**Background**

We are a university group studying how people control an artificial hand with decoded muscle signals. Our volunteers have lost a hand below the elbow. We need a soft, five-fingered myoelectric prosthetic hand with its forearm socket, for bench experiments.

**Goals**

- From only two continuous commands, make a fist, a pinch and a pointing finger, and shape itself to what it grasps.
- Carry 2 kg in a power grasp. Press with 10 N at the index tip in a pinch.
- Close fully within 2.5 s. Manage six grasps a minute, any of them held for minutes.
- If power fails, keep hold. A helper must then be able to pull a finger open with under 20 N at its tip. When power returns, the hand must know its pose without moving.

**Constraints**

- 20 a year.
- Worn mass at most 1.1 kg, with electrodes and amplifiers.
- At most 215 mm from the palm's heel to the longest fingertip. Palm at most 36 mm thick, without its outer skin.
- Wrist: the adult 50 mm size.
- Limb: about 80 mm across below the elbow, 55 mm at its end, 150 mm further on.
- Three 8 x 8 electrode grids, 8 mm pitch, are stuck to the skin first; the socket mustn't drag them. The wearer tightens it with one hand.
- Isolated 12 V, 3 A bench supply; USB to the host.
- Dry laboratory, with sideways knocks against tables. The grip surface wears and must be cheap to replace.
- Materials, bought parts and outside work under €4,000 each, without the EMG equipment.
- Our workshop mills, turns, prints, welds, sews and solders. Suppliers offer casting, moulding, sheet metal, powder printing, gears, rubber, laminating, circuit boards and coatings.

## Design

**Two commands, five digits**

Two commands suggest two motors, but I check the alternative. A gearmotor of useful size weighs about 59 g with a brake. Five of them add 177 g to a worn mass that I estimate at 950 g, and that breaks the 1.1 kg limit. One motor closes a hand well but can't choose between pinching and pointing. So I take two.

The fingers must shape themselves, so a digit that is stopped has to let the others go on. A cord running through all of them does that. I could use two cords, one for thumb and index and one for the rest. Then thumb and index always meet tip to tip, and the hand never makes a proper fist. With one cord from spool to spool, the little-finger side can wind on by a turn and draw the index in ahead of the thumb.

One free-running cord would spread either motor's pull over all five digits, so I need friction between index and middle finger. I put it in one place, a polished 6 mm post with 2 1/4 turns of cord. At an assumed friction of 0.087 it holds e^(0.087 x 14.1) = 3.4 to 1. One spool alone then moves mainly its own digits, and with both winding, the cord can still slide across.

Everywhere else friction is a loss. A closed finger bends two strands through 270 degrees each, 9.4 rad in all. Over plain pegs at the same friction, e^-0.82 = 0.44 of the pull would get past one finger. So the cord runs on ball bearings, 96 of them in the digits, and on plain pulleys only at the fingertips and the thumb's pivot. Stock 6, 7 and 8 mm sizes on hardened pins cost far less than special pulleys, which the price aim decides. I assume that a digit passes on 0.88 of the pull. The cord is 0.6 mm polyethylene braid.

**Joints that give way sideways**

A pinned hinge is simple, but it passes a sideways knock straight into the bone. I use rolling joints: two cams of 6.5 mm radius, held together by rubber ligaments and the cord, with shallow teeth to keep them in line. A knock can stretch the ligaments, and they draw the joint back. Each joint turns 90 degrees, 45 about each cam's centre. The thumb has two such joints and a pivot, each finger has three, fifteen in all.

The bones have pockets, slits and channels from several sides. Moulding six bone shapes means six complicated tools for 20 hands a year. Laser-sintered PA12 needs none, and is light. It prints holes and seats only roughly, so pin holes are drilled, and the seats of dowels and idler pins are reamed in a jig. The thumb's root is milled aluminium, because the wall between its two stacked cord slots is only 0.95 mm. The ligaments are pressed in natural rubber, in small, simple moulds.

**Motors in a 36 mm palm**

Two motors lie side by side behind the palm plate. Palm plate and clearance take 14 mm and the cover 2 mm, so 22 mm motors would make 38 mm. With 16 mm motors it is 32 mm. A 5 mN m motor with an 83:1 planetary head at 72% gives 5 x 83 x 0.72 = 0.30 N m. On a spool of 5 mm radius that is 60 N of pull, and about 100 N for a short peak. A bearing beyond each drum shares this load with the gearhead.

For the 2 kg I place the load across the middle of the second phalanges. About 48, 42, 48 and 55 N reach index, middle, ring and little finger. With knuckle levers of 8.6 mm (7.6 in the little finger), they hold 10 + 8 + 10 + 12 = 40 N, or about 33 N after the ligaments. The payload is 20 N.

The pinch is harder. At the index tip, 48 N x 8.6 mm / 76 mm = 5.4 N, less the ligaments' share. The thickness limit rules out the 22 mm motors, so with these drives the pinch stays too weak.

**Holding without heat**

The planetary head runs backward under load. Holding full grip with current costs 0.55² x 9 ohm = 2.7 W a motor, under a cover and a glove, for minutes. A self-locking worm would hold, but at under 50% efficiency the pull falls below 42 N, and nobody could pull the fingers open. I order each gearmotor with a spring-applied brake on its rotor. One of 4 mN m would hold the rated torque without any help from friction, but it would slip only at about 4 x 83 / 0.72 = 0.46 N m, or 92 N of cord, and a helper would need 21 to 25 N to pull a fully bent index open. So I take 3 mN m. It holds 3 x 83 = 0.25 N m, or 50 N of cord, without friction, and slips at about 3 x 83 / 0.72 = 0.35 N m, or 69 N. The coil draws current only during a move.

Each spool turns a 19-tooth wheel against one of 20 teeth, with a magnet and a sensor on each. The pair of angles repeats only after 20 spool turns, and I use little more than four. So both spools' positions are known at power-up. The joints themselves have no sensors.

**Closing a socket over electrodes**

A laminated cup must slide on, and would drag the grids. A fabric wrap opens, goes round them and closes with two lace dials that one hand can turn. Cloth can't carry the hand's moment, so a 20 x 5 mm aluminium strut runs back from the wrist on a sintered frame. Three screws clamp the cloth between that frame and a foam-lined inner shell, which spreads the load on the limb.

With the fingers hooked, the payload hangs about 256 mm ahead of the strut's first clamping screw. With the hand's own weight, the moment there is about 5.8 N m. Taking the full screw head out of the width leaves 13.3 x 5 mm, and about 105 MPa. 6061-T6 yields at about 275.

The hand wears a bought knitted work glove with a dipped grip coat. A cast skin would need a mould and would cost more at every change. For the open joints, the glove is also the only shield against dust, apart from the bearings' own.

**Leads, assembly and service**

The control board sits in a window of the palm behind a slotted cover. One six-way lead goes to each drive for motor, brake and thermistor. The supply and USB leads are tied to bars on the base block, so a tug outside doesn't reach their plugs. The supply passes a switch on the socket frame, within reach of the wearer's other hand. The amplifiers hang at the elbow, near the grids.

The digits are built first; the fingers are screwed to the palm, and the thumb is pinned to it. I thread the cord, close the tip caps over it, cover its track with the keeper plate, and lower both drives in as one unit on their bracket. Then I knot the cord's ends in the spools. The base block, encoders, covers, wrist and glove follow. To change the cord, glove and back cover come off, the wrist end is opened, the drives lift out once three foot screws are undone, and the plate and the tip caps come off.

**Against the brief**

- Fist, pinch, point and a grasp that shapes itself, from two commands: provided for. The balance depends on friction and on ligaments sorted to about 5% in stiffness, so each hand is to be tested.
- 2 kg: met on paper, 33 N against 20; to be tested.
- 10 N pinch: missed. About 4.5 N continuously, and 80 x 8.6 / 76 = 9 N at the short peak, less about 1 N for the ligaments. Above about 2 N the other fingers start to follow, and at 10 N about 28 N gets past the post and closes them. The little-side spool must wind them in meanwhile, or the thumb-side one needs up to 3.3 turns more; whether they clear the thumb is to be tested. The thumb-side spool must pull (10 + 1) x 76 / 8.6 / 0.8 = 122 N, which takes a gearhead of about 170:1 that bears 122 N x 5 mm = 0.61 N m. That halves the spool's speed. The thumb's guide rollers take 128 N at the 100 N peak, so they would get 156 N, and are rated at 129. The 6 mm bearings would get 107 N against 99, and the first idler 189 N against 180. An index forced open against that head's brake would draw its cord off the spool at 142 N. That is 142 / 0.8 = 178 N in the finger, and 1.34 x 178 = 239 N on its guide rollers, which turn the cord by 84 degrees. So this side also needs stronger bearings, bones with room for them, and a lower current limit.
- Closing in 2.5 s: 3.3 turns at 120 rpm take 1.7 s, but the fist's extra turn isn't shown to fit. It runs above the rated pull, up to about 20 x 3.4 / 0.88³ = 100 N to draw the index in past the post, and there the motor slows: 12 V less 0.55 A x 9 ohm leaves about 90 rpm, and at 1 A about 38 rpm. So the turn takes 0.7 to 1.6 s, and the fist 2.3 to 3.2 s. The little-side motor's winding and current limit, or the post's turns, must be reworked to bring it under 2.5 s, and its time is to be tested. With a 170:1 head, the thumb-side spool's 2.2 turns take 2.2 s, and longer if the cord loses more than I assume and the ratio has to rise.
- Six grasps a minute, long holds: holding takes no motor power. I estimate 6.3 J a grasp, or 0.63 W a drive; to be tested, with a thermistor on each motor.
- Grip kept without power: met on paper for the 2 kg. Without gear friction the brakes keep 50 N of cord, which grips with 40 x 50 / 60 - 7 = 26 N against 20. With it they keep up to 69 N, so the full rated pull of 60 N relies on that friction. The fist's extra turn pulls harder and may slacken to 69 N; to be tested. Behind a 170:1 head the brake keeps 3 x 170 = 0.51 N m, or 102 N of cord, without friction, so the 122 N of a 10 N pinch would rely on friction too.
- Finger pulled open with under 20 N: met on paper with 83:1 heads, but missed with the slower head that the pinch needs. A nearly straight index needs 69 / 0.8 x 8.6 / 76 = 10 N. A fully bent one has its tip only 35 mm from the middle joint: 86 x 7.6 / 35 = 19 N, or about 15 N with the ligaments' help. The middle finger comes to 69 / 0.7 x 7.6 / 39 = 19 N too. Its guide rollers then take 99 x 1.37 = 135 N against 129, so they may run a little rough afterwards. They must give way to a stronger size, with room for it in the long phalanx. All this is to be tested. Behind a 170:1 head the brake slips at 3 x 170 / 0.72 = 0.71 N m, or 142 N of cord, and the bent index needs 38 N, or about 34 N with the ligaments' help. The thumb-side brake then needs a battery, checked before each session, and a guarded button that lift it while a helper presses it. Their circuit and their place on the socket are still to be worked out. Whatever the hand holds then comes loose, and the force that the gears still ask for is to be measured.
- Pose known at power-up: met for the two spools, missed for the single joints, which can only be inferred. Sensors in all fifteen would need leads through every digit, so I ask the buyer: are the two spool positions enough?
- 20 a year: met, with moulds only for the rubber.
- 1.1 kg: 950 g estimated without leads, battery and stronger bearings; to be weighed.
- Size: met, 192 mm with the glove from the palm plate's heel, or 207 mm from the encoder covers behind it, against 215, and 32 mm thick against 36.
- Wrist: met, 50 mm.
- Limb, grids and one-handed tightening: the wrap is cut for them; to be tried on the wearer.
- Supply: met. Two motors at no more than 1 A each, with coils and electronics, take about 2.2 A of the 3 A. USB is provided, but its ground bridges the supply's isolation if the host is earthed. A USB isolator must be added; it isn't in the model yet.
- Knocks: to be tested.
- Grip surface: met, a stock glove.
- €4,000: not costed. Materials, bought parts and outside work must be priced and added up before release, with the new head and bearings. Stock bearings, a stock glove, two motors and sintered parts without moulds serve it.

The weak spots are the pinch, the fist's closing time, the force to open a full fist, the post's friction as it wears, and the many small bearings to fit.

The model that follows still has 83:1 heads, the same bearings and a 1 A limit on both sides, a little-side motor and post not shown to close the fist in time, no USB isolator, and no battery or button for the thumb-side brake. Before I release it for building, these changes must be in, and either the buyer has accepted the two spool positions or the joints have their sensors.

design.py (build123d, millimetres) builds the pieces and their assembly, and ends with product, the parts list, where each made piece names the folder of its shop programs. Its other words: bodies: what moves as one, the first standing still; joins: how the copies of a body hold; joints: a tree, each at 0 in the pose drawn; stops: copies that meet at the end of a range; couples: gears, screws, belts and cables; springs: their two ends; cables: drawn only; order: each copy with the way it comes from, and how far; show: about six seconds of the product at work; stands: false if it is held, hung or bolted down; mounted: what a wall, door or bench holds; slings: cloth or cord fast to two bodies; carries: the load of its use; yearly: how many are made in a year; spec: the ratings, loads, sizes and flows of such a product; drives: what moves each axis; tools: tool points with their payload; harnesses: wires and cables with their ends, holds and runs, cut to length. Part 1 of 4:

FILE: design.py
"""Soft myoelectric hand: fifteen joints on one tendon and two gearmotors, in a work glove, on a laced fabric socket."""
import math
from bisect import bisect
from collections import defaultdict
from functools import cache
from itertools import accumulate

from build123d import *


# ---------------------------------------------------------------- frames
# The hand's X runs from the palm's base to the fingertips, Y toward the thumb, Z out of its back.
WRIST_HEIGHT, PALM_FROM_FLANGE, WRIST_Z, SOCKET_ROLL = 112.2, 70, 8, -60
WRIST = Pos(0, 0, WRIST_HEIGHT)
HAND = WRIST * Pos(PALM_FROM_FLANGE, WRIST_Z, 0) * Rot(90, 0, 0)
SOCKET = WRIST * Rot(SOCKET_ROLL, 0, 0)
UP_X, DOWN_X, UP_Y, DOWN_Z = Rot(0, 90, 0), Rot(0, -90, 0), Rot(-90, 0, 0), Rot(180, 0, 0)
ON_BASE = (Align.CENTER, Align.CENTER, Align.MIN)

# ---------------------------------------------------------------- fasteners
PILOT, CLEAR_2, CLEAR_3, HEAD_ROOM = 1.6, 2.2, 3.4, 4.3  # 2 mm thread-forming screws; M2 and M3 clearance
MEDIUM_2, COARSE_2, COARSE_HEAD_ROOM = 2.4, 2.6, 4.6  # ISO 273, for patterns between two sintered pieces; the head floats as far as the shank
SINK_2, SINK_3 = 4.48, 6.72  # ISO 10642 heads
LEAD_IN, PRINT_PLAY, BOND_PLAY = 0.3, 0.25, 0.03  # room beside a sintered face; in a metal seat with retaining compound
INSERT_2, INSERT_3 = 3, 4  # holes for M2 and M3 heat-set inserts; every screw into metal gets medium thread locker

# ---------------------------------------------------------------- digits: x along the bone, z out of its back
BONE_W, BONE_BACK, BONE_PAD, BONE_EDGE = 13.5, 7, -7.5, 2.5
BONE_H, BONE_MID = BONE_BACK - BONE_PAD, (BONE_BACK + BONE_PAD) / 2
CAM_R, TOOTH_ARC, JOINT_RANGE = 6.5, 55, 90
CAM_ARC = JOINT_RANGE / 2  # each cam ends in a flat, and the two flats stop the bent joint
CAM_TEETH, TOOTH_TIP, TOOTH_ROOT, TOOTH_W, TOOTH_PLAY = 16, 0.65, 0.85, 1.5, 0.25  # teeth to a full turn
AXLE_D, BIG_AXLE_D, SMALL_PIN_D, PIN_L, RECESS_W = 2, 3, 1.5, 12, 5
# Holes are sintered at their pin's size, then drilled. A pin slides in until its knurled end bites in the near cheek; a punch drives it out again.
PIN_PLAY, KNURL, KNURL_L = 0.05, 0.15, 1.9
DOWEL_PLAY, DOWEL_GRIP, RUN_PLAY = 0.1, 0.02, 0.05
SEAT_STOCK = 0.05  # the pins' seats in palm, keeper plate and finger roots stand as sintered; the reamer takes this off the diameter
# Each strand runs on the outer rings of its own stock ball bearings. At rest a 692ZZ bears 99 N, an MR72ZZ 129 N and an MR83ZZ 141 N;
# the peak pull puts at most 88, 128 and 73 N on them.
RUNNERS = {"Joint pulley": (AXLE_D, 6), "Knuckle pulley": (BIG_AXLE_D, 8), "Guide roller": (AXLE_D, 7), "End roller": (AXLE_D, 6)}  # bore, outside
RUNNER_W, RUNNER_Y, RUNNER_HUB = 3, 2.4, 0.8
# A web parts the two strands. Each bearing lies in a pocket of its own, between two bosses that touch its inner ring only. The strand lies in a slit
# half as wide as the ring, whose lips cover both the ring's edges at less than half the tendon's thickness: slack or taut, it can't leave the ring.
POCKET_W, POCKET_BOSS, SLIT_W, SLIT_H, LIP_END = 3.7, 0.2, 1.5, 1.4, 1.4
PULLEY_WAYS = {"Joint pulley": -10, "Knuckle pulley": -25}  # a pulley slides in under the saddle at this angle, a roller from the pad
PHALANGES = {"Short phalanx": 22.5, "Phalanx": 27, "Long phalanx": 32}
ROOT_ROLLER, ROLLER_Z, SHORT_PULLEY_X = 13.15, -4.1, 5.75
WHEELS = {  # each bone's bearings, with their x and z
    "Finger root": [("End roller", -ROOT_ROLLER, ROLLER_Z), ("Knuckle pulley", -CAM_R, 0)],
    "Short phalanx": [("Joint pulley", SHORT_PULLEY_X, 0), ("Guide roller", PHALANGES["Short phalanx"] / 2, -4.8),
                      ("Joint pulley", PHALANGES["Short phalanx"] - SHORT_PULLEY_X, 0)],
    "Phalanx": [("Knuckle pulley", CAM_R, 0), ("Guide roller", 14, -3.9), ("Joint pulley", PHALANGES["Phalanx"] - CAM_R, 0)],
    "Long phalanx": [("Knuckle pulley", CAM_R, 0), ("Guide roller", 16.5, -1.5), ("Joint pulley", PHALANGES["Long phalanx"] - CAM_R, 0)],
    "Fingertip": [("Joint pulley", CAM_R, 0), ("End roller", 12.3, -3.6)]}
BELLY_RISE, BELLY_WALL = 0.7, 0.9  # three rails keep the glove off a low roller
TIP_L, TIP_ROUND, TIP_SEAM, SEAM_EDGE, TIP_TONGUE, TIP_PIN_X = 22, 5.5, 15.5, 0.3, 11.8, 13.7  # two tongues and a pin hold the cap
# The tendon turns back on 8 times its thickness. The pulley is greased; it bears 9 MPa on its pin at the rated pull.
TIP_PULLEY_X, TIP_ROOT_D, TIP_PULLEY_D, TIP_PULLEY_W, TIP_HUB_D, TIP_HUB_L, GROOVE_W = 17.7, 5, 6.4, 2, 4, 6, 1
LIGAMENT_X, LIGAMENT_Z, LIGAMENT_FREE, LIGAMENT_FLOOR, EYE_HEEL = 9.5, 5, 14, 3.05, 0.3  # its pins, from the joint; eye to eye as moulded
# 70 Shore A. A finger's pulls 5.4 N as fitted and 11.5 N at 90 degrees (0.7 N/mm); a thumb's a third more, so that it waits for the index.
LIGAMENTS = {"Ligament": (1.2, 3.2, 3.4), "Thumb ligament": (1.8, 3.4, 3)}  # web, eye, width
SADDLE_AT, SADDLE_R, SADDLE_FROM, SADDLE_EDGE, SADDLE_BACK = (2.4, 1.95), 2.5, 2.1, 0.3, -2.4  # from the cam's centre
ROOT_L, ROOT_WALL, ROOT_CENTRE, ROOT_TAB_L, ROOT_TAB_R, ROOT_SEAT, ROOT_SLOT, ROOT_FILLET = 16, 0.95, 20.5, 25, 5.75, -5, 5.2, 1
ROOT_SCREWS, ROOT_DOWELS = [(-22, 0), (-20.5, 4.5), (-20.5, -4.5)], [(-18.3, 1.6), (-18.3, -1.6)]
DOWEL_FLOAT = 0.5  # the first dowel places a root; the second stands in a slot, and only clocks it
FINGERS = {"index": (83.5, 29, 5, "Phalanx"), "middle": (83.5, 9, 0, "Long phalanx"), "ring": (83.5, -11.5, -5, "Phalanx"),
           "little": (78, -28.5, -14, "Short phalanx")}  # root's centre, fan
KNUCKLES = {name: Pos(x, y) * Rot(0, 0, fan) * Pos(ROOT_CENTRE, 0) for name, (x, y, fan, _) in FINGERS.items()}
OUTER_SIDES = {"index": 1, "little": -1}

# ---------------------------------------------------------------- tendon
TENDON_D, TENDON_X, BASE_IDLER_Y = 0.6, 4, 13.5  # polyethylene braid
PITCH_R = {name: (d + TENDON_D) / 2 for name, (_, d) in RUNNERS.items()}
STRAND_Y, TIP_STRAND_Y = 2, (TIP_ROOT_D + TENDON_D) / 2  # the strands spread from the palm to the tip's pulley
TENDON_Z, TIP_TENDON_Z = (z + PITCH_R["End roller"] for z in (ROLLER_Z, WHEELS["Fingertip"][-1][-1]))
IDLER_BORE, IDLER_D, IDLER_W = 3, 8, 4  # 693ZZ: 180 N at rest, against 155 N at the peak pull
IDLER_SHOULDER, SHIM_T, SHIM_RIM = IDLER_BORE + 2 * RUNNER_HUB, 0.1, 0.75  # beside a milled face, a shim holds the inner ring off
IDLER_PIN_Z, IDLER_PIN_L, IDLER_PIN_GRIP, PIN_LEDGE = -6.4, 10, 0.05, 0.5  # each pin stands in the palm and in the keeper plate
DRAG_D, DRAG_TURNS, DRAG_TOP, DRAG_PITCH = 6, 2, 0.05, 0.62  # a polished, fixed post, on which the tendon winds downward
IDLER_R, DRAG_R = ((d + TENDON_D) / 2 for d in (IDLER_D, DRAG_D))
IDLER_SEAT = TENDON_Z - IDLER_W / 2
IDLER_PIN_SEAT, DRAG_SEAT, ROOT_DOWEL_SEAT = IDLER_BORE - IDLER_PIN_GRIP, DRAG_D + PIN_PLAY, AXLE_D + PIN_PLAY  # in the palm: pressed, knurled, glued
KEEP, TRACK_W, TRACK_FLOOR = 0.3, 1.4, -1.7  # a slack tendon stays in its covered track, and can't pass the gap round a wheel

# ---------------------------------------------------------------- thumb pivot: z along the pin, y toward the palm's side
PIVOT_ROOT_D, PIVOT_PULLEY_D, PIVOT_GROOVE_W = 6, 8.4, 1.5
PIVOT_R = (PIVOT_ROOT_D + TENDON_D) / 2
THUMB_AT, THUMB_FAN, THUMB_OPEN, THUMB_ROOT_L = (49.4, 35.6, TENDON_Z + PIVOT_R), 65, 23, 31
PIVOT = Pos(*THUMB_AT) * Rot(0, 0, THUMB_FAN) * UP_Y
# Each strand has a fork of its own in the root, with a flanged pulley on the pivot and a guide, a 693ZZ, that lays it in line with its roller
# and pulley. So the thumb's centre line passes behind the pivot by a guide's radius
THUMB_OFFSET, THUMB_GUIDE_X = IDLER_R, 8.2
THUMB = PIVOT * Rot(0, 0, THUMB_OPEN) * Pos(0, -THUMB_OFFSET)
FORK_W, FORK_WALL, FORK_X, THUMB_SLOT_W = IDLER_W + 2 * SHIM_T + RUN_PLAY, 0.95, 12.4, RUNNER_W + 2 * SHIM_T + RUN_PLAY
FORKS = {-1: TENDON_Z + FORK_W + FORK_WALL, 1: TENDON_Z}  # each strand's side of the thumb, and its height
THUMB_GUIDES = {side: (THUMB_GUIDE_X, THUMB_OFFSET + side * STRAND_Y) for side in FORKS}
THUMB_WHEELS = {side: [("End roller", x, FORKS[side] - PITCH_R["End roller"]), ("Joint pulley", -CAM_R, 0)] for side, x in ((-1, -14.8), (1, -11.9))}
THUMB_TAIL_R, THUMB_TOP, THUMB_STEP_X, THUMB_WAIST, THUMB_BLEND = 5, 9, 17.5, (10, 14), 3.5
SADDLE_PIN = (3.6, 3.25)  # the milled root has a pin for its saddle
BUSH_D, BUSH_L, BUSH_FLANGE_D, BUSH_FLANGE = 5, 2.4, 6.5, 0.4
LUG_R, LUGS, ARBOR_D, PIVOT_PIN_L = 5, [(-12, BONE_PAD - BUSH_FLANGE - PRINT_PLAY), (20, 23)], 9.6, 35
STOP_X, STOP_T, STOP_TO, WELL_X, WELL_FLOOR, SWEEP_TO = (1.5, 8.5), 3, -5, (-7.2, 12), 8.5, 12
LEDGE_H = 2.5  # the closed thumb's cheeks land on two ledges of the palm, so that its guide stays free to turn
# 76 N mm/rad, wound up 30 degrees: 40 N mm open, 110 N mm where the thumb meets the index's tip, and 159 N mm closed, which is 940 MPa,
# half the wire's strength.
SPRING_WIRE, SPRING_R, SPRING_COILS, SPRING_Z, SPRING_BEND, SPRING_LEGS = 1.2, 6.1, 6, (10, 19), 1.25, (2.6, 6.5)
SPRING_ENDS = (15, 110)  # where its legs leave the coil

# ---------------------------------------------------------------- palm
PALM_FACE, DECK, WEB_PAD, PALM_TOP, KEEPER_TOP, WEB_X = -8, -3, -4, 0.4, 4.4, 80.5
PALM_OUTLINE = [(0, -29.1, 9), (32, -35.3, 30), (76, -35.3, 10), (82.5, -36.5, 0), (89.5, -17, 0), (89.5, 36.6, 0), (71, 35.4, 6),
                (65, 38, 3), (41.8, 48.8, 3), (31.2, 51, 1), (26.2, 42.5, 6), (18.5, 35, 10), (0, 28, 9)]  # x, y, corner radius
WEB_OUTLINE = [(WEB_X, -25, 0), (98, -29, 0), (100, -17, 0), (102.5, -10, 0), (102.5, 28, 0), (WEB_X, 28, 0)]
WINDOW = [(11, -21.3, 1), (33, -21.3, 1), (33, -25, 1), (62, -25, 1), (62, 18.3, 1), (26, 18.3, 1), (26, 21, 1), (11, 21, 1)]
THUMB_NOTCH = [(-6, 0, 0), (20, 0, 0), (20, 11.4, 0), (-9.6, 11.4, 0), (-9.6, 5.6, 0), (-8, 2.6, 0)]  # round the thumb's root, fully across the palm
THUMB_IDLERS = [tuple((PIVOT * Pos(-13.5, 0, z - side * IDLER_R)).position)[:2] for side, z in FORKS.items()]
# The wheels that lay each finger's two strands in line with it: how far behind the knuckle, and the tendon's radius, positive where it turns left.
LEAD_WHEELS = {"index": [(38.3, -IDLER_R), (29, IDLER_R)], "middle": [(30.5, DRAG_R), (34.5, IDLER_R)], "ring": [(29, IDLER_R), (38.3, IDLER_R)],
               "little": [(28, IDLER_R), (34, IDLER_R)]}
LEADS = [(*tuple((KNUCKLES[name] * Pos(-back, side * (STRAND_Y + r))).position)[:2], r) for name, pair in LEAD_WHEELS.items() for side, (back, r) in zip((1, -1), pair)]
DRAG_AT = LEADS[2][:2]
IDLER_RUNS = [[(TENDON_X + IDLER_R, 24.6, -IDLER_R), (*THUMB_IDLERS[0], IDLER_R)], [(*THUMB_IDLERS[1], IDLER_R), LEADS[0]], LEADS[1:3], LEADS[3:5], LEADS[5:7],
              [LEADS[7], (37.5, -29, -IDLER_R), (TENDON_X + IDLER_R, -24.5, -IDLER_R)]]  # the wheels between one digit and the next
IDLERS = [(x, y) for run in IDLER_RUNS for x, y, r in run if abs(r) == IDLER_R]
RUN_ENDS = [tuple(at.position)[:2] for at in (Pos(TENDON_X, BASE_IDLER_Y), *(PIVOT * Pos(0, 0, z) for z in FORKS.values()),
                                              *(at * Pos(-ROOT_ROLLER, y) for at in KNUCKLES.values() for y in (STRAND_Y, -STRAND_Y)), Pos(TENDON_X, -BASE_IDLER_Y))]
BULGE_D, BULGE_L, BULGES = 12, 2, [(48.3, 21.2), (65.2, -16.2), IDLERS[-2]]  # three idlers reach into the window
# A well that would leave only a skin to an edge or to its neighbour opens there in a mouth, on the side away from the tendon.
MOUTHS = [(IDLERS[7], -32, 4.6, 3.8), (IDLERS[9], -90, 4.6, 6)]  # well, way, length, width
PALM_MOUTHS = [(THUMB_IDLERS[0], THUMB_FAN, 7.5, 5), (THUMB_IDLERS[1], THUMB_FAN, 7.5, 5), (IDLERS[8], -47, 7.5, 5.4), *MOUTHS]
KEEPER_MOUTHS, BAY_MOUTH_X = [(IDLERS[10], 86, 5.5, 3.4), *MOUTHS], (5.8, 12)
BAY_X, BAY_Y, OPENING_X = 11, 20.25, 64.5  # the drives' bay; they go in past the keeper plate, and their brakes reach over it
LID_T, LID_PLAY, LID_EAR, LID_HOLE, LID_SCREWS = 1.8, PRINT_PLAY, 3.2, 5.5, [(65.2, -7), (27, -24.5), (31, 21.5)]
VENT_L, VENT_W, VENT_PITCH, VENT_ROWS, VENT_CENTRE = 16, 1.7, (4.8, 19), 8, (37, -1.5)
BOARD_CENTRE, BOARD_SIZE, BOARD_Z, BOARD_T = (36.5, -1.5), (50, 38), -2.5, 1.2
BOARD_SCREWS = [(58.5, 14.5), (33, 14.5), (38, -17.5), (14.5, -17.5)]
BRIDGE_W, BRIDGE_TOP = 5.5, 2  # the board hangs under four bridges, and comes out through the window
BACK_OUTLINE = [(0, -27.5, 0), (33, -35, 30), (77, -35.5, 10), (92, -38.5, 3), (99, -21, 20), (101, -8, 20), (101, 26, 20),
                (99, 37, 3), (72, 36.5, 0), (25, 36.5, 8), (0, 27.5, 0)]
BACK_TOP, BACK_WALL, BACK_SEAT, POST_D, BOSS_D = 8.6, 1.4, 6, 4.6, 6.6
BACK_RECESS_L = ROOT_L + 0.5  # the back cover's recess for a finger's root, from the knuckle
HUMP = [(0, -26, 26, -14, 24, 5, 5), (30, -26, 26, -14, 24, 5, 5), (64, -26, 26, -14, 24, 5, 5), (72, -25, 25, -12, 22, 4, 5),
        (81, -21, 21, -4, 14, 3, 5)]  # over the motors and their brakes
WEB_SCREWS = [(97, 19.5), (97, -1.8), (94.7, -22.5), (84.5, 19), (84.5, -1.2)]
DECK_SCREWS = [(67.5, 33), (56.5, -32), (45, -28), (19, -25.3), (25, 32.5)]
PALM_DOWELS = [tuple((at * Pos(*p)).position)[:2] for at in KNUCKLES.values() for p in ROOT_DOWELS]

# ---------------------------------------------------------------- drives
MOTOR_Y, MOTOR_Z, MOTOR_D, GEARHEAD_L, MOTOR_L, MOTOR_PILOT = 12, 14, 16, 26, 52, 7
SHAFT_D, SHAFT_L, SHAFT_FLAT, MOTOR_PCD, TAG_PITCH = 3, 13, 0.25, 13, 13  # face of a 16 mm planetary gearhead
# Each gearmotor comes with a brake on its rotor's rear shaft. Springs apply it, so a grip holds with no current; its coil lifts it for a move.
# It slips at 69 N of tendon, so a helper can pull even a fully bent finger open with the power off.
BRAKE_D, BRAKE_L, BRAKE_COIL_L, BRAKE_TAG_PITCH, TAG_W, TAG_T, TAG_L = 10, 9, 5.5, 2.5, 1.5, 0.4, 1.5
BRACKET_X, BRACKET_T, BRACKET_W, BRACKET_TOP, RIB_W, WIRE_WAY, WIRE_FLOOR = 6.5, 4, 40, 22, 8, 5, 7
MOTOR_X = BRACKET_X + BRACKET_T
BRAKE_X, BRAKE_TAG_Z = MOTOR_X + MOTOR_L, BRAKE_L - BRAKE_COIL_L / 2
MOTOR_SCREWS = [(side * (MOTOR_Y + k * MOTOR_PCD / 8 ** 0.5), MOTOR_Z - k * MOTOR_PCD / 8 ** 0.5) for side in (1, -1) for k in (1, -1)]
BRACKET_FEET, RIB_SCREW_Z = [(BRACKET_X + BRACKET_T / 2, 17), (BRACKET_X + BRACKET_T / 2, -17), (3.2, 0)], 4.6
FOOT_THREAD, FOOT_HOLE = 3.8, 4.8
# The idlers at the palm's base turn on two dowels, which also place the base block: in bracket and block their holes are reamed with the seats.
BASE_IDLER_Z, BASE_IDLER_X, BASE_BOSS_X = TENDON_Z + IDLER_R, BRACKET_X - SHIM_T, BRACKET_X - SHIM_T - IDLER_W - PRINT_PLAY
BASE_DOWEL_L, BASE_DOWEL_X, BASE_DOWEL_FLOOR, BASE_DOWEL_SEAT, BLOCK_CLEAR = 12, 11, -1.3, 3.01, 2.4  # the block's screws pass clear, and only clamp
SPOOL_R, SPOOL_D, SPOOL_FLANGE, SPOOL_W, SPOOL_HUB_D, SET_SCREW_X, KNOT_R = 5, 12.8, 0.8, 2.8, 9, -0.1, 5.3
SPOOL_X = TENDON_X + SPOOL_W / 2 + SPOOL_FLANGE
SPOOL_BEARING, COUNTER_BEARING = (7, 11, 3), (2, 5, 2.5)  # MR117ZZ beyond the drum, which shares the pull with the gearhead; MR52ZZ
SHOULDER, SHOULDER_L, BEARING_GRIP = 0.5, 0.3, 0.004  # a shoulder touches the inner ring only
WHEEL_X, WHEEL_W, MODULE, SPOOL_TEETH, COUNTER_TEETH, BACKLASH, MESH_PLAY = -5.9, 4.2, 0.5, 19, 20, 0.08, 0.1
MAGNET_D, MAGNET_T, MAGNET_POCKET = 5, 2, 5.05
THERMISTOR_X, THERMISTOR_ANGLE, THERMISTOR_SIZE = 43, 50, (5, 3, 1.5)
COUNTER_Z = MOTOR_Z - MODULE * (SPOOL_TEETH + COUNTER_TEETH) / 2 - MESH_PLAY
ENCODER_Z, ENCODER_SIZE, ENCODER_T, ENCODER_SCREW_PITCH, ENCODER_PILOT_L = (MOTOR_Z + COUNTER_Z) / 2, (23, 17.4), 1, 12.4, 6.5

# ---------------------------------------------------------------- base and wrist
BLOCK_L, BLOCK_W, BLOCK_PAD, BLOCK_TOP, WHEEL_ROOM, WHEEL_FLOOR = 12, 49, -6.8, 24, 11.8, WHEEL_X + SHOULDER_L
BLOCK_SEAT, BLOCK_PALM_SCREWS, BLOCK_PILOT_L, GUARD_GAP = 4, [(12, -4.8), (-12, -4.8)], 9, 2
TIE_BAR_Y, TIE_BAR_T, TIE_BAR_L, TIE_HEAD, TIE_FLARE_Z = (4, 7.5), 2.5, 4.5, 1.5, 21  # a headed bar beside the wire way for each outside lead's tie
COVER_EAR_X, COVER_EAR_Y, COVER_EAR_W, COVER_EAR_Z = -3.8, 20.8, 8.6, (19, 23)  # the back cover's two screws in the block
CAP_T, CAP_GAP, CAP_TOP = 1.2, 1, 12.5
WRIST_POSTS = [(y, WRIST_Z + z) for y in (26, -26) for z in (7, -7)]
WRIST_POST_D, WRIST_POST_FOOT, WRIST_POST_L, EAR_D = 7, 8.5, 13, 9.5
PLATE_T, PLATE_BORE, BARREL_PCD = 3, 24, 34
BARREL_D, BARREL_WALL, BARREL_LID = 50, 3, 5  # adult prosthetic wrist, 50 mm
PLATE_X = -BLOCK_L - WRIST_POST_L
BARREL_L = PALM_FROM_FLANGE + PLATE_X - PLATE_T
FLANGE_D, FLANGE_T, FLANGE_PCD, FLANGE_SCREWS = 65, 5, 57, 5

# ---------------------------------------------------------------- glove
GLOVE = [(-31, -32, 35, -24, 36, 2.1, 7), (-20, -34, 35, -23, 32, 2.5, 7), (0, -34, 38, -19, 28, (4, 3), 4),
         (20, -37, 45, -15, 27, (4, 4), 2), (39, -39, 55, -14, 27, (4, 4), 0), (62, -38, 46, -13, 27, (4, 5), 0),
         (76, -39, 41, -10.6, 22, (4, 6), 0), (88, -42, 41, -11, 14, (6, 6), 0), (95, -44, 42, -11, 12, (6, 6), 0),
         (106, -44, 42, -11, 12, (6, 6), 0)]
GLOVE_END, GLOVE_T, HEM_D = (7, "y"), 1.2, 4
CUFF_RIBS, CUFF_RIB_L, CUFF_RIB_D = 60, 48, 0.4  # the grooves of its ribbed cuff
GLOVE_R, GLOVE_THUMB_R, GLOVE_GRIP_R, GLOVE_ROOT_R, GLOVE_FOLD, GLOVE_DOME_X = 10, 11.5, 8.75, 9.8, 8, 15
GLOVE_THUMB = [(-17, 17, 8, 5), (-11, 15.5, 7.5, 12), (-2, 12.5, 6.5, 17.5), (8, 9, 4.8, 19), (19, 6.2, 3, 18), (31, 3.8, 1.6, 15), (50, 1.3, 0.3, 12.2),
               (66, 0, BONE_MID, GLOVE_THUMB_R)]  # the thumb's stall, slack on the palm's side: x, its centre's y and z, radius
GLOVE_PARTINGS = [((92, 50), (125, 50)), ((93, 19.4), (125, 20.8)), ((93, -1.7), (125, -3.1)), ((90, -21.8), (125, -27.7)),
                  ((82, -52), (125, -52))]  # between these the knit follows one finger
LABEL_AT = Pos(0, 0, GLOVE[0][-1]) * Rot(-20, 0, 0) * Pos(0, 0, -GLOVE[0][-1])
LABEL_W, LABEL_T, LABEL_CURL = 14, 0.4, [(-32, 34.2), (-37, 34.4), (-41, 37), (-36, 39.5), (-27, 39.5), (-24, 43), (-29, 47), (-37, 53)]
THENAR_BACK, THENAR_W, THENAR_SHIFT, THENAR_TOP, THENAR_X = 23, 44, 3, 11, 19

# ---------------------------------------------------------------- socket: x along the wrist, the laces toward -y
# A cone is its place, its outer radius there and its taper. A panel's rows: angle from -y toward z, from, to.
FOREARM = (Pos(-216, 0, -46) * Rot(0, -6.6, 0), 45.5, 5.4)
ELBOW = (Pos(-305, 0, -61), 42, 0)
LINER = (FOREARM[0] * Pos(0, 0, 1) * Rot(0, 3.4, 0), 41.3, 3)  # flatter than the wrap, so the shell between them thins toward its edges
NECK = (Pos(-232, 0, -61), 45, -41)
CLOTH, TRIM, WRAP_L = 3, 1, 198
WRAP_ROWS = [(-292, 8, WRAP_L), (-270, 11, WRAP_L), (-240, 8, WRAP_L), (-210, 0, WRAP_L), (-70, 0, WRAP_L), (-40, 0, 189),
             (-13, 0, 169), (12, 0, 159), (40, 0, 158), (62, 3, 158)]
FLAP_ROWS = [(47, 22, 158), (54, 13, 170), (64, 9, 191), (75, 10, WRAP_L), (90, 11, WRAP_L), (120, 8, WRAP_L), (150, 0, WRAP_L), (170, 0, WRAP_L)]
CUFF_ROWS = [(-266, 20, 62), (-239, 17, 62), (-205, 10, 56), (-185, 8, 47), (-158, 11, 39), (-133, 14, 39), (-90, 19, 40),
             (-47, 14, 39), (-22, 11, 39), (5, 8, 47), (25, 10, 56), (59, 17, 62), (86, 20, 62)]
CUFF_FLAP_ROWS = [(35, 33, 54), (42, 22, 65), (52, 16, 71), (66, 14, 73), (114, 14, 73), (128, 16, 71), (138, 22, 65), (145, 33, 54)]
CUFF_FLAP_MID = sum(CUFF_FLAP_ROWS[0][1:]) / 2
CUFF_FLAP_HEM = [(35, 33, CUFF_FLAP_MID), (42, 22, 37), (52, 16, 23), (66, 14, 19)]  # a quarter of its bound edge
BINDING_W, LINER_T = 5, 3
LINER_SIDE = [(40, 96, 153), (48, 87, 158), (58, 83, 167), (66, 54, 177), (72, 28, 182), (81, 21, 186)]  # it laps the shell's edges
PANELS = {  # cone, inner face above the cone, thickness, rows
    "Wrap": (FOREARM, -CLOTH, CLOTH, WRAP_ROWS),
    "Wrap flap": (FOREARM, 0, CLOTH, FLAP_ROWS),
    "Wrap binding": (FOREARM, 0, TRIM, [(-186, 0, BINDING_W), (22, 0, BINDING_W)]),
    "Opening binding": (FOREARM, 0, TRIM, [(a, b - BINDING_W, b) for a, _, b in [(-186, 0, WRAP_L), *WRAP_ROWS[4:8]]]),
    "Flap rear binding": (FOREARM, CLOTH, TRIM, [(a, s, s + BINDING_W) for a, s, _ in FLAP_ROWS[1:]]),
    "Flap front binding": (FOREARM, CLOTH, TRIM, [(49, 158, 160), (54, 158, 170), (60, 162, 184), (65, 173, 192)]),
    "Guide tape": (FOREARM, CLOTH, TRIM, [(54, 50, 157), (67, 50, 157)]),
    "Lace stay": (FOREARM, 0, 2, [(-112, 48, 149), (-104, 42, 155), (-68, 42, 155), (-60, 48, 149)]),
    "Cuff": (ELBOW, -CLOTH, CLOTH, CUFF_ROWS),
    "Cuff rear binding": (ELBOW, 0, TRIM, [(a, s, s + BINDING_W) for a, s, _ in CUFF_ROWS[2:-2]]),
    "Cuff front binding": (ELBOW, 0, TRIM, [(a, s - BINDING_W, s) for a, _, s in CUFF_ROWS[2:-2]]),
    "Cuff flap": (ELBOW, 0, CLOTH, CUFF_FLAP_ROWS),
    "Cuff flap binding": (ELBOW, CLOTH, TRIM, CUFF_FLAP_HEM + [(180 - a, *ends) for a, *ends in CUFF_FLAP_HEM[::-1]]),
    "Dial pad": (ELBOW, CLOTH, TRIM, [(56, 30, 58), (66, 21, 66), (114, 21, 66), (124, 30, 58)]),
    "Shell liner": (LINER, -LINER_T, LINER_T, LINER_SIDE + [(180 - a, *ends) for a, *ends in LINER_SIDE[::-1]]),
    "Neck": (NECK, -CLOTH, CLOTH, [(64, -1, 24), (90, -1, 28), (116, -1, 24)]),
}
STRAP_ANGLE, STRAP_L, STRAP_W, STRAP_T, KEEPER_AT, KEEPER_L = 32, 157, 11, 1.5, 97, 16
FLAP_BINDING = (50, 24, 134, 4)  # angle, from, length, width
LOOP_AT, LOOP_W, LOOP_LEGS, LOOP_R = (179, -76, -0.6), 6, (25, 6.5), 3.5  # a pull loop at the wrap's front end, sewn in under the binding
MOUNT_AT, MOUNT_SIZE, MOUNT_ARCH, MOUNT_SLOT = (96, -52), (18, 7, 0.8), (7, 3, 3.2), (3.2, 1.3)  # the USB cable's tie
GUIDE_L, GUIDE_D, GUIDE_TAB, LACE_D = 14, 3.6, 5, 0.8
UPPER_GUIDES, LOWER_GUIDES, CUFF_GUIDES = (58, (63, 105, 143)), (-49, (53, 125)), ((-32, -148), 25.5)
DIAL_D, DIAL_H, DIAL_BASE_D, DIAL_BASE_H, DIAL_FOOT_D = 29, 5.5, 23, 5, 32
DIAL_FLUTES, DIAL_BAND_Z, DIAL_TAB, DIAL_PORT = 60, 2, (16, 27, 4.2), (26, 5, 4.4)  # an arched tab on each side of the base, a boss round each port
FOREARM_DIAL, CUFF_DIAL = (96, -82), (49, 90)  # along, angle
FRAME_W, FRAME_TOP, FRAME_EDGE = 24, 13.5, 3
FRAME_PROFILE = [(-147, -6, 0), (-141, FRAME_TOP, 6), (-13.5, FRAME_TOP, 7), (-7, -33, 4), (-26, -35, 0), (-30, -6, 0)]
STRIP_X, STRIP_W, STRIP_T, TAPE_T = (-130, -22), 20, 5, 1.5
TONGUE_X, TONGUE_TOP, TONGUE_SCREWS, STRIP_SCREWS = -40, 24.5, (-27, -35), (-50, -86, -122)
# The strut's screws clamp wrap and flap between the frame and a shell inside the socket, whose bosses pass through both. The shell is a leaf with
# a tongue between the grids, thinned to 1 mm at its edges and lined with foam; it spreads the rated load at about 30 kPa.
SHELL_T, SHELL_SQUEEZE = 4.5, 0.5
SHELL_SIDE = [(42, 102, 148), (50, 92, 154), (62, 87, 166), (70, 60, 176), (76, 34, 181), (83, 28, 183)]
SHELL_BOSS_D, SHELL_BOSS_TOP = 8, 7
TENON_X, TENON_W, TENON_Z, TENON_SCREW = -19.5, 10, -16, -15.3  # with the tongue it takes the hand's moment
SEAM_AT, SEAM_ANGLES, SEAM_LEGS, SEAM_R = 74.1, (84, 100), (11, 23.4, 16), 2  # two tapes lap cuff, neck and wrap inside
END_PAD_T, WADDING_L = 8, 40
GRID_FROM, GRID_PITCH, GRID_ARC, GRID_T, GRID_ANGLES, TAIL_ANGLES = 14, 8, 96, 1, (12, -85, -182), (-8, -51, -148)  # 8 x 8 electrodes, clear of the wrap's opening
AMP_L, AMP_H, AMP_T, GRID_PLUG_H, IDC, IDC_SEAM = 62, 29, 13, 17, (47, 7, 6.5), 4.6
GRID_TONGUE, RIBBON_TONGUE, PLUG_GRIP = (44, 4, 10), (43, 8, 4), 0.04
AMPS = [Pos(-235, -60, -63) * Rot(0, -51, 0) * Rot(0, 0, 180), Pos(-259, -24, -121) * Rot(0, 0, 42),
        Pos(-308, 6, -119) * Rot(0, 36, 0) * Rot(0, 0, 84)]
REFERENCE_SIDE, GROUND_SIDE, LEAD_Z, LEAD_PLUG_L, LEAD_PIN = -1, 1, -10, 17, (3, 6)
BAND_D, BAND_W, BAND_T, SNAP_L, SNAP_H, STUD_D = 77, 17, 2.5, 14.5, 5, 4  # 4 mm electrode stud
SNAPS = [(125, 20), (195, 180)]  # round the band, about the stud
BANDS = [Pos(-334, 0, 6) * Rot(0, -26, 0) * Rot(-4, 0, 0), Pos(-315, 0, -24) * Rot(0, -32, 0) * Rot(-8, 0, 0)]
USB_BOARD, USB_BOARD_SIZE, USB_PLUG = Pos(-19, -27, -47) * Rot(0, -15, 0), (18, 12, 1), (18, 11, 7)
SWITCH_AT, SWITCH_SIZE = Pos(-78, 21, 2.5) * Rot(-20, 0, 0), (44, 16, 12)  # on a shelf of the frame, toward the wearer's other hand
SWITCH_FOOT_L, SWITCH_FOOT_T, SWITCH_SCREWS = 60, 2, [(26, 0), (-26, 0)]

# ---------------------------------------------------------------- leads: free lengths, and points in the socket's frame
WIRE_LAYERS = (10.3, 13, 16.3, 19.3)  # heights in the wire way between the drives
MOTOR_LEADS = [[(28, (56.5, 1.5, 15), (62, 3, 20)), (23, (57, 1.5, 10), (62.5, 3, 7.5))],
               [(35, (49.5, -1, 15), (56, -1.5, 20), (62, -3, 20.5)), (31, (50, -2, 11.5), (57, -2.5, 10), (62.5, -3.5, 7.5))]]  # in the hand's frame
BRAKE_LEADS = [(24, (57.5, 1.5, 12.5), (65, 1.2, 14)), (32, (50, -1, 13), (57, -1.8, 15), (65, -1.2, 14))]
THERMISTOR_LEADS = [(30, (50, 4, 19.5), (54, 2, 13)), (26, (46, -4.5, 19.5), (47.5, -1, 13))]
ENCODER_LEADS, USB_LEAD, SUPPLY_LEAD, FORK_L = (65, 70), (61, 104), (66, 47, 105), 8
GRID_TAILS = [(92, (-217.8, -40.6, -52), (-244.2, -44.2, -55.5), (-263.5, -49, -40), (-263.5, -60, -40)),
              (84, (-213.5, -26.5, -78.5), (-231, -18.5, -68.5), (-251, -29, -79), (-259, -24, -89)), (115, (-230, 29, -72), (-260, 10, -85), (-284, 6, -90))]
GROUND_LEAD = (220, (-356, 32, -64), (-380, 38, -106), (-364, 58, -130), (-334, 78, -131), (-312, 72, -131))
REFERENCE_LEADS = [(260, (-315, -71, -121), (-342, -71, -128), (-372, -60, -112), (-398, -40, -60), (-392, -22, -22), (-372, -15, -18), (-355, -15, -31)),
                   (225, (-312, -68, -101), (-292, -60, -63), (-256, -56, -25), (-220, -58, -8), (-198, -60, -15)), (46, (-311, -66, -131), (-319, -58, -125))]
# These go on to the bench. Each ends with its last point, the way back along it and, on a ribbon, the way across it.
USB_CABLE_D = 3.2
USB_CABLE = (66, "tie", 212, (-153, -35, -77), (-176, -46, -88), (-198, -48, -117), (-217, -44, -152), (-226, -45, -205), (0, 0, 1))
RIBBONS = [(160, (-207, -34, -86), (-201, -8, -95), (-193, 15, -113), (-181, 18, -143), (-169, 4, -172), (-0.3, 0.5, 0.82), (0.92, -0.08, 0.38)),
           (178, (-240, -45, -163), (-210, -66, -174), (-176, -88, -173), (-150, -102, -177), (-138, -108, -202), (0, 0, 1), (0.75, 0.65, 0)),
           (95, (-333, 5, -157), (-362, 7, -159), (-395, 10, -151), (1, -0.1, -0.3), (0.08, 1, -0.06))]


# ================================================================ shapes that several pieces use
def polar(r, angle):
    return r * math.cos(math.radians(angle)), r * math.sin(math.radians(angle))


def outline(corners):
    """A polygon through (x, y, corner radius)."""
    turn = sum(a[0] * b[1] - b[0] * a[1] for a, b in zip(corners, corners[1:] + corners[:1]))
    with BuildSketch() as plan:
        Polygon(*[c[:2] for c in corners[::1 if turn > 0 else -1]], align=None)
        for x, y, radius in corners:
            if radius:
                fillet(plan.vertices().sort_by_distance((x, y, 0))[0], radius)
    return plan.sketch


def block(x, y, z):
    """The box between three pairs of limits."""
    return Solid.make_box(*(abs(b - a) for a, b in (x, y, z)), Plane((min(x), min(y), min(z))))


def turned(profile):
    """A solid round Z from its (r, z) corners."""
    with BuildPart() as part:
        with BuildSketch(Plane.XZ):
            Polygon(*profile, align=None)
        revolve(axis=Axis.Z)
    return part.part


def tooth_half(r, pitch_r, teeth, play):
    """Half the angle of a 20 degree involute tooth at radius r."""
    base = pitch_r * math.cos(math.radians(20))
    at_pitch, at_r = (math.tan(a) - a for a in (math.acos(min(base / q, 1)) for q in (pitch_r, r)))
    return 90 / teeth + math.degrees(at_pitch - at_r - play / 4 / pitch_r)


def weave(wheels):
    """A taut cord's way round wheels (u, v, radius: positive where it turns left, 0 at a point): on each, its (u, v, du, dv)."""
    heads = [math.atan2(b[1] - a[1], b[0] - a[0]) - math.asin((b[2] - a[2]) / math.dist(a[:2], b[:2])) for a, b in zip(wheels, wheels[1:])]
    ways = []
    for (u, v, r), come, go in zip(wheels, heads[:1] + heads, heads + heads[-1:]):
        turn = math.copysign(1, r) * ((go - come) * math.copysign(1, r) % math.tau) if r else 0
        count = math.ceil(abs(turn) / 1.8)
        angles = [come + turn * k / max(count, 1) for k in range(count + 1)]
        ways.append([(u + r * math.sin(a), v - r * math.cos(a), math.cos(a), math.sin(a)) for a in angles])
    return ways


def blend(rows, steps, s):
    """The row at distance s on curves that pass through the given rows and never overshoot them."""
    rates = [[(v - u) / h for u, v in zip(a, b)] for a, b, h in zip(rows, rows[1:], steps)]
    slopes = [rates[0], *([2 * p * q / (p + q) if p * q > 0 else 0 for p, q in zip(a, b)] for a, b in zip(rates, rates[1:])), rates[-1]]
    k = 0
    while k < len(steps) - 1 and s > steps[k]:
        s, k = s - steps[k], k + 1
    t, h = s / steps[k], steps[k]
    return [(1 + 2 * t) * (1 - t) ** 2 * a + t * (1 - t) ** 2 * h * p + t * t * (3 - 2 * t) * b + t * t * (t - 1) * h * q
            for a, b, p, q in zip(rows[k], rows[k + 1], slopes[k], slopes[k + 1])]


def oval(x, y0, y1, z0, z1, above, below, mid):
    """The outline across X at x, widest at height mid; above and below say how full its halves are (2 is an ellipse)."""
    y, half, edges = (y0 + y1) / 2, (y1 - y0) / 2, []
    turns = [k * math.pi / 400 for k in range(401)]
    for high, power in ((z1 - mid, above), (z0 - mid, below)):
        rise = [math.sin(t) ** (2 / power) if 0 < k < 400 else 0 for k, t in enumerate(turns)]
        fine = [Vector(x, y + half * math.copysign(abs(math.cos(t)) ** (2 / power), math.cos(t)), mid + high * r) for t, r in zip(turns, rise)]
        run = [0, *accumulate((b - a).length for a, b in zip(fine, fine[1:]))]
        spots = [(bisect(run, s := run[-1] * k / 12) - 1, s) for k in range(1, 12)]
        points = [fine[0], *(fine[i] + (fine[i + 1] - fine[i]) * ((s - run[i]) / (run[i + 1] - run[i])) for i, s in spots), fine[-1]]
        ways = [Vector(0, 0, math.copysign(run[-1] / 12, sign * high)) for sign in (1, -1)]
        edges.append(Edge.make_spline(points, ways, parameters=list(range(13)), scale=False))
    return Wire(edges)


def lofted(rows, end, wall=0.0):
    """A smooth solid along X through rows (x, y0, y1, z0, z1, fullness, mid), open at its start. end: (depth, "y") for a barrel,
    (radius, "flat") for a rounded edge. With wall, the room inside it."""
    rows = [(*r[:5], *(r[5] if isinstance(r[5], tuple) else (r[5], r[5])), r[6]) for r in rows]
    if wall:
        near = [(rows[max(k - 1, 0)], rows[min(k + 1, len(rows) - 1)]) for k in range(len(rows))]
        rows = [(r[0], *(r[i] + wall * math.hypot(1, (b[i] - a[i]) / (b[0] - a[0])) * (1 if i % 2 else -1) for i in range(1, 5)), *r[5:])
                for r, (a, b) in zip(rows, near)]
        rows[0] = (rows[0][0] - 1, *rows[0][1:])
    x, y0, y1, z0, z1, *rest, mid = rows.pop()
    depth = end[0] - wall
    for f in (1, 0.97, 0.9, 0.8, 0.65, 0.5, 0.35, 0.2):
        edge, high = (depth * (1 - f), 1) if end[1] == "flat" else (0, f)
        rows.append((x - wall - depth * (1 - math.sqrt(1 - f * f)), y0 + edge, y1 - edge,
                     mid + (z0 - mid) * high + edge, mid + (z1 - mid) * high - edge, *rest, mid))
    steps = [math.hypot(b[0] - a[0], max(abs(v - u) for u, v in zip(a[1:5], b[1:5]))) for a, b in zip(rows, rows[1:])]
    return Solid.make_loft([oval(*blend(rows, steps, sum(steps) * k / 35)) for k in range(36)])


def on_cone(cone, along, angle, lift=0):
    """A place on one of the socket's cones, in the cone's frame: x along it, z out of it."""
    _, radius, taper = cone
    return Rot(90 - angle, 0, 0) * Pos(0, 0, radius) * Rot(0, taper, 0) * Pos(along, 0, lift)


def panel_edge(rows, count):
    """A panel's rows at count even steps of angle."""
    steps = [b[0] - a[0] for a, b in zip(rows, rows[1:])]
    return [blend(rows, steps, sum(steps) * k / count) for k in range(count + 1)]


def panel(cone, lift, thickness, rows):
    """Cloth that is cut flat and laid round a cone."""
    ribs = [Wire.make_polygon([on_cone(cone, s, angle, lift + h).position for s, h in ((a, 0), (b, 0), (b, thickness), (a, thickness))])
            for angle, a, b in panel_edge(rows, 60)]
    with BuildPart() as part:
        loft([Face(rib) for rib in ribs])
    return part.part


def cone_solid(cone, lift, start, end):
    """The solid inside a cone, between two places along it."""
    (x0, _, r0), (x1, _, r1) = (on_cone(cone, s, 90, lift).position for s in (start, end))
    return Solid.make_cone(r0, r1, x1 - x0, Plane.YZ.offset(x0))


def strip(length, width, thickness, corner=1):
    with BuildPart() as part:
        with BuildSketch():
            RectangleRounded(length, width, corner, align=(Align.MIN, Align.CENTER))
        extrude(amount=thickness)
    return part.part


# ================================================================ digits
def heel(arc, r=CAM_R):
    """Both ends of the flat that leaves a cam's arc toward the pad."""
    start = polar(r, -arc)
    return start, tuple(a + b for a, b in zip(start, polar(6, -arc - 90)))


def cam_flanks(distal):
    """The tooth flanks beside a cam, from the back to the pad. A distal end has a tooth where a proximal end has a gap."""
    pitch, radii, flanks = 360 / CAM_TEETH, (CAM_R - TOOTH_ROOT, CAM_R, CAM_R + TOOTH_TIP), []
    for k in (-1, 0, 1, 2) if distal else (-0.5, 0.5, 1.5, 2.5):
        for side in (1, -1):
            flanks.append([polar(r, side * tooth_half(r, CAM_R, CAM_TEETH, TOOTH_PLAY) - k * pitch) for r in radii[::side]])
    flanks = flanks[1:] if distal else flanks[1:-1]
    return [flanks[0][1:], *flanks[1:-1], flanks[-1][:-1]]

@cache
def cam_waste(distal):
    """What a bone loses beyond its shoulder, its cam and the teeth at each side. The cam's centre is the origin."""
    far, flanks = CAM_R + 2, cam_flanks(distal)
    around = [(far, -BONE_H), (far, far), (CAM_R, far)]
    with BuildPart() as part:
        with BuildSketch(Plane.XZ):
            with BuildLine():
                CenterArc((0, 0), CAM_R, 0, -CAM_ARC)
                Polyline(*heel(CAM_ARC), *around, (CAM_R, 0))
            make_face()
        extrude(amount=BONE_W / 2 - TOOTH_W + PRINT_PLAY, both=True)  # the teeth's tips clear the other bone's cam
        with BuildSketch(Plane.XZ.offset(BONE_W / 2), Plane.XZ.offset(-BONE_W / 2)):
            with BuildLine():
                for flank in flanks:
                    (ThreePointArc if len(flank) == 3 else Line)(*flank)
                for a, b in zip(flanks, flanks[1:]):
                    Line(a[-1], b[0])
                Polyline(flanks[-1][-1], *heel(TOOTH_ARC), *around, (CAM_R, 3), flanks[0][0])
            make_face()
        extrude(amount=TOOTH_W, both=True)
    return part.part


def bar(start, end):
    """A length of the bones' section."""
    with BuildPart() as part:
        with BuildSketch(Plane.YZ.offset(start)):
            with Locations((0, BONE_MID)):
                RectangleRounded(BONE_W, BONE_H, BONE_EDGE)
        extrude(amount=end - start)
    return part.part


LANES = [Plane.XZ.offset(y) for y in (RUNNER_Y, -RUNNER_Y)]  # the middle of each strand's bearings


def pulley_way(name, x):
    """A pulley's pocket and the way into it, from the cam's centre."""
    with BuildSketch() as plan:
        SlotCenterPoint(Vector(x, 0) + Vector(polar(CAM_R, PULLEY_WAYS[name])), (x, 0), RUNNERS[name][1] + 2 * PRINT_PLAY)
    return plan.sketch


@cache
def pulley_waste(name, x):
    """What a bone loses round its two pulleys and their strands. A round-nosed saddle stays, which carries the ligament clear of the pulley at
    every angle. The cam's centre is the origin."""
    with BuildSketch() as saddle:
        with Locations(SADDLE_AT):
            Circle(SADDLE_R)
        split(bisect_by=Plane.YZ.offset(SADDLE_FROM))
        add(pulley_way(name, x), mode=Mode.SUBTRACT)
        fillet(vertices().group_by(Axis.X)[0] + vertices().group_by(Axis.Y)[0], SADDLE_EDGE)
    with BuildPart() as part:
        with BuildSketch(*LANES):
            add(pulley_way(name, x))
            with Locations((SADDLE_BACK, 0)):
                Rectangle(BONE_H, BONE_H, align=Align.MIN)
            add(saddle.sketch, mode=Mode.SUBTRACT)
        extrude(amount=POCKET_W / 2, both=True)
        with BuildSketch(*LANES):  # the slit opens toward the pad, clear of the strand in the bent joint
            SlotCenterPoint(Vector(x, 0) + Vector(polar(CAM_R, -CAM_ARC)), (x, 0), RUNNERS[name][1] + 2 * SLIT_H)
            split(bisect_by=Plane.XZ)
        extrude(amount=SLIT_W / 2, both=True)
    return part.part


def bone(blank, piece, ends, channel):
    """Cams, ligament channels, pockets, slits and pin holes in a blank. ends: (x of a joint, 1 if it is distal, else -1)."""
    pulleys = [wheel for wheel in WHEELS[piece] if wheel[0] in PULLEY_WAYS]
    roller, d = next((Vector(x, z), RUNNERS[name][1]) for name, x, z in WHEELS[piece] if name not in PULLEY_WAYS)
    with BuildPart() as part:
        add(blank)
        for (x, sign), (name, axle_x, _) in zip(ends, pulleys):
            at_cam = Pos(x - sign * CAM_R, 0) * Rot(0, 0, 90 - 90 * sign)
            add(at_cam * cam_waste(sign > 0), mode=Mode.SUBTRACT)
            add(at_cam * pulley_waste(name, CAM_R - abs(axle_x - x)), mode=Mode.SUBTRACT)
        with BuildSketch(*LANES):
            with Locations((channel[0], LIGAMENT_FLOOR)):
                Rectangle(channel[1] - channel[0], BONE_H, align=Align.MIN)
            SlotCenterPoint(roller + Vector(0, BONE_PAD), roller, d + 2 * PRINT_PLAY)
            for name, x, z in pulleys:  # the lips end where two rings come close
                apart = Vector(x, z) - roller
                if apart.length - (d + RUNNERS[name][1]) / 2 < LIP_END:
                    SlotCenterPoint(roller + apart / 2, roller, 2 * LIP_END)
        extrude(amount=POCKET_W / 2, both=True, mode=Mode.SUBTRACT)
        with BuildSketch(*LANES):  # the slit over the roller runs on out of the bone's end, or opens to the back over a high roller
            reach = d / 2 + SLIT_H
            with Locations(roller):
                Circle(reach)
                if len(ends) == 1:
                    Rectangle(reach, 2 * reach, align=(Align.MAX if ends[0][1] > 0 else Align.MIN, Align.CENTER))
                if roller.Y + reach > LIGAMENT_FLOOR:
                    Rectangle(4 * reach, BONE_H)
            split(bisect_by=Plane.XZ.offset(-roller.Y - SLIT_H), keep=Keep.BOTTOM)
            for _, x, z in pulleys:
                SlotCenterPoint((roller + Vector(x, z)) / 2, roller, reach)
        extrude(amount=SLIT_W / 2, both=True, mode=Mode.SUBTRACT)
        with BuildSketch(*[lane.offset(side * POCKET_W / 2) for lane in LANES for side in (1, -1)]):
            for name, x, z in WHEELS[piece]:
                with Locations((x, z)):
                    Circle(RUNNERS[name][0] / 2 + RUNNER_HUB)
        extrude(amount=POCKET_BOSS, both=True)
        with BuildSketch(Plane.XZ.offset(BONE_W / 2), Plane.XZ.offset(-BONE_W / 2)):  # a recess round the pins' ends
            for _, x, z in pulleys:
                SlotCenterPoint((roller + Vector(x, z)) / 2, (x, z), RECESS_W)
        extrude(amount=(BONE_W - PIN_L) / 2, both=True, mode=Mode.SUBTRACT)
        with BuildSketch(Plane.XZ):
            for name, x, z in WHEELS[piece]:
                with Locations((x, z)):
                    Circle(RUNNERS[name][0] / 2)
            with Locations(*[(x - sign * LIGAMENT_X, LIGAMENT_Z) for x, sign in ends]):
                Circle(SMALL_PIN_D / 2)
        extrude(amount=BONE_W, both=True, mode=Mode.SUBTRACT)
    return part.part


def belly(piece):
    name, x, z = WHEELS[piece][1]
    with BuildPart() as part:
        with Locations(Pos(x, 0, z) * UP_Y):
            Cylinder(RUNNERS[name][1] / 2 + BELLY_RISE, 2 * (RUNNER_Y + BELLY_WALL) + POCKET_W)
        fillet(part.edges().filter_by(GeomType.CIRCLE), BELLY_RISE)
    return part.part


def phalanx(piece):
    length = PHALANGES[piece]
    with BuildPart() as blank:
        add(bar(-1, length + 1))
        add(belly(piece))
    return bone(blank.part, piece, [(0, -1), (length, 1)], (CAM_R, length - CAM_R))


def make_short_phalanx():
    return phalanx("Short phalanx")


def make_phalanx():
    return phalanx("Phalanx")


def make_long_phalanx():
    return phalanx("Long phalanx")


def tip_blank(keep):
    """The fingertip's shape on one side of the cap's seam."""
    with BuildPart() as part:
        add(block((-1, TIP_L), (-BONE_W / 2, BONE_W / 2), (BONE_PAD, BONE_BACK)))
        fillet(part.edges().filter_by(Axis.Z).group_by(Axis.X)[-1], TIP_ROUND)
        fillet([e for e in part.edges().filter_by(Plane.XY) if e.center().X > 0], BONE_EDGE)
        split(bisect_by=Plane.YZ.offset(TIP_SEAM), keep=keep)
        chamfer(part.faces().sort_by_distance((TIP_SEAM, 0, 0))[0].edges(), SEAM_EDGE)
    return part.part


def make_fingertip():
    room = TIP_PULLEY_W / 2 + PRINT_PLAY
    with BuildPart() as part:
        add(bone(tip_blank(Keep.BOTTOM), "Fingertip", [(0, -1)], (CAM_R, TIP_L)))
        rim = (TIP_PULLEY_X - TIP_PULLEY_D / 2 - PRINT_PLAY, TIP_L)  # room for the return pulley's rim
        add(block(rim, (-RUNNER_Y, RUNNER_Y), (TIP_TENDON_Z - room, TIP_TENDON_Z + room)), mode=Mode.SUBTRACT)
        for y in (RUNNER_Y, -RUNNER_Y):
            add(block(rim, (y - POCKET_W / 2, y + POCKET_W / 2), (BONE_PAD, TIP_TENDON_Z + room)), mode=Mode.SUBTRACT)
        with Locations(Pos(TIP_PIN_X, 0, LIGAMENT_Z) * UP_Y):
            Hole(SMALL_PIN_D / 2)
    return part.part


def make_tip_cap():
    """The tendon is laid round its pulley before it goes on, and then draws it against the seam."""
    half = POCKET_W / 2 - PRINT_PLAY
    with BuildPart() as part:
        add(tip_blank(Keep.TOP))
        for d, width in ((TIP_PULLEY_D, TIP_PULLEY_W), (TIP_HUB_D, TIP_HUB_L)):
            with BuildSketch(Plane.XY.offset(TIP_TENDON_Z)):
                SlotCenterPoint((TIP_SEAM, 0), (TIP_PULLEY_X, 0), d + 2 * PRINT_PLAY)
            extrude(amount=width / 2 + PRINT_PLAY, both=True, mode=Mode.SUBTRACT)
        for y in (RUNNER_Y, -RUNNER_Y):
            add(block((TIP_TONGUE, TIP_SEAM), (y - half, y + half), (LIGAMENT_FLOOR + PRINT_PLAY, BONE_BACK - SEAM_EDGE)))
        with Locations(Pos(TIP_PIN_X, 0, LIGAMENT_Z) * UP_Y):
            Hole(SMALL_PIN_D / 2)
        with Locations((TIP_PULLEY_X, 0, 0)):
            Hole(AXLE_D / 2)
    return part.part


def root_plan(play, front):
    half, back = BONE_W / 2 + play, -ROOT_TAB_L - play
    return outline([(back, -half, ROOT_TAB_R + play), (front, -half, 0), (front, half, 0), (back, half, ROOT_TAB_R + play)])


def make_finger_root():
    """Its tail is a channel, clamped between the palm and the keeper plate."""
    with BuildPart() as blank:
        add(bar(-ROOT_L, 1))
        extrude(Plane.XY.offset(ROOT_SEAT) * root_plan(0, -ROOT_L), PALM_TOP - ROOT_SEAT)
        fillet(blank.edges().filter_by(Axis.Y).sort_by_distance((-ROOT_L, 0, PALM_TOP))[0], ROOT_FILLET)
    with BuildPart() as part:
        add(bone(blank.part, "Finger root", [(0, 1)], (ROOT_WALL - ROOT_L, -CAM_R)))
        add(block((-ROOT_TAB_L, -ROOT_L), (-ROOT_SLOT / 2, ROOT_SLOT / 2), (DECK, BONE_H)), mode=Mode.SUBTRACT)
        with Locations((*ROOT_SCREWS[0], DECK)):
            CounterSinkHole(MEDIUM_2 / 2, SINK_2 / 2, counter_sink_angle=90)
        with Locations(*ROOT_SCREWS[1:]):
            Hole(MEDIUM_2 / 2)
        with Locations(ROOT_DOWELS[0]):
            Hole((AXLE_D + DOWEL_PLAY - SEAT_STOCK) / 2)
        with BuildSketch(), Locations(ROOT_DOWELS[1]):
            SlotCenterToCenter(DOWEL_FLOAT, AXLE_D + PRINT_PLAY, rotation=90)
        extrude(amount=BONE_H, both=True, mode=Mode.SUBTRACT)
    return part.part


THUMB_AXLES = [(-CAM_R, 0), *(wheels[0][1:] for wheels in THUMB_WHEELS.values()), (SADDLE_PIN[0] - CAM_R, SADDLE_PIN[1])]  # from the joint
THUMB_SLOTS = [(THUMB_ROOT_L + wheels[0][1] - PITCH_R["End roller"], side * RUNNER_Y) for side, wheels in THUMB_WHEELS.items()]  # where each ends
THUMB_HEEL = tuple(Vector(0, THUMB_OFFSET) + polar(THUMB_TAIL_R, -90 - THUMB_OPEN))[:2]  # the flank from here lies on the stop of the open thumb


def thumb_plan():
    knee = THUMB_HEEL[0] + (THUMB_HEEL[1] + BONE_W / 2) / math.tan(math.radians(THUMB_OPEN))
    front, half, wide = THUMB_ROOT_L + 1, BONE_W / 2, THUMB_OFFSET + THUMB_TAIL_R
    with BuildSketch() as plan:
        add(outline([(*THUMB_HEEL, 0), (knee, -half, THUMB_BLEND), (front, -half, 0), (front, half, 0), (THUMB_WAIST[1], half, THUMB_BLEND),
                     (THUMB_WAIST[0], wide, THUMB_BLEND), (0, wide, 0)]))
        with Locations((0, THUMB_OFFSET)):
            Circle(THUMB_TAIL_R)
    return plan.sketch
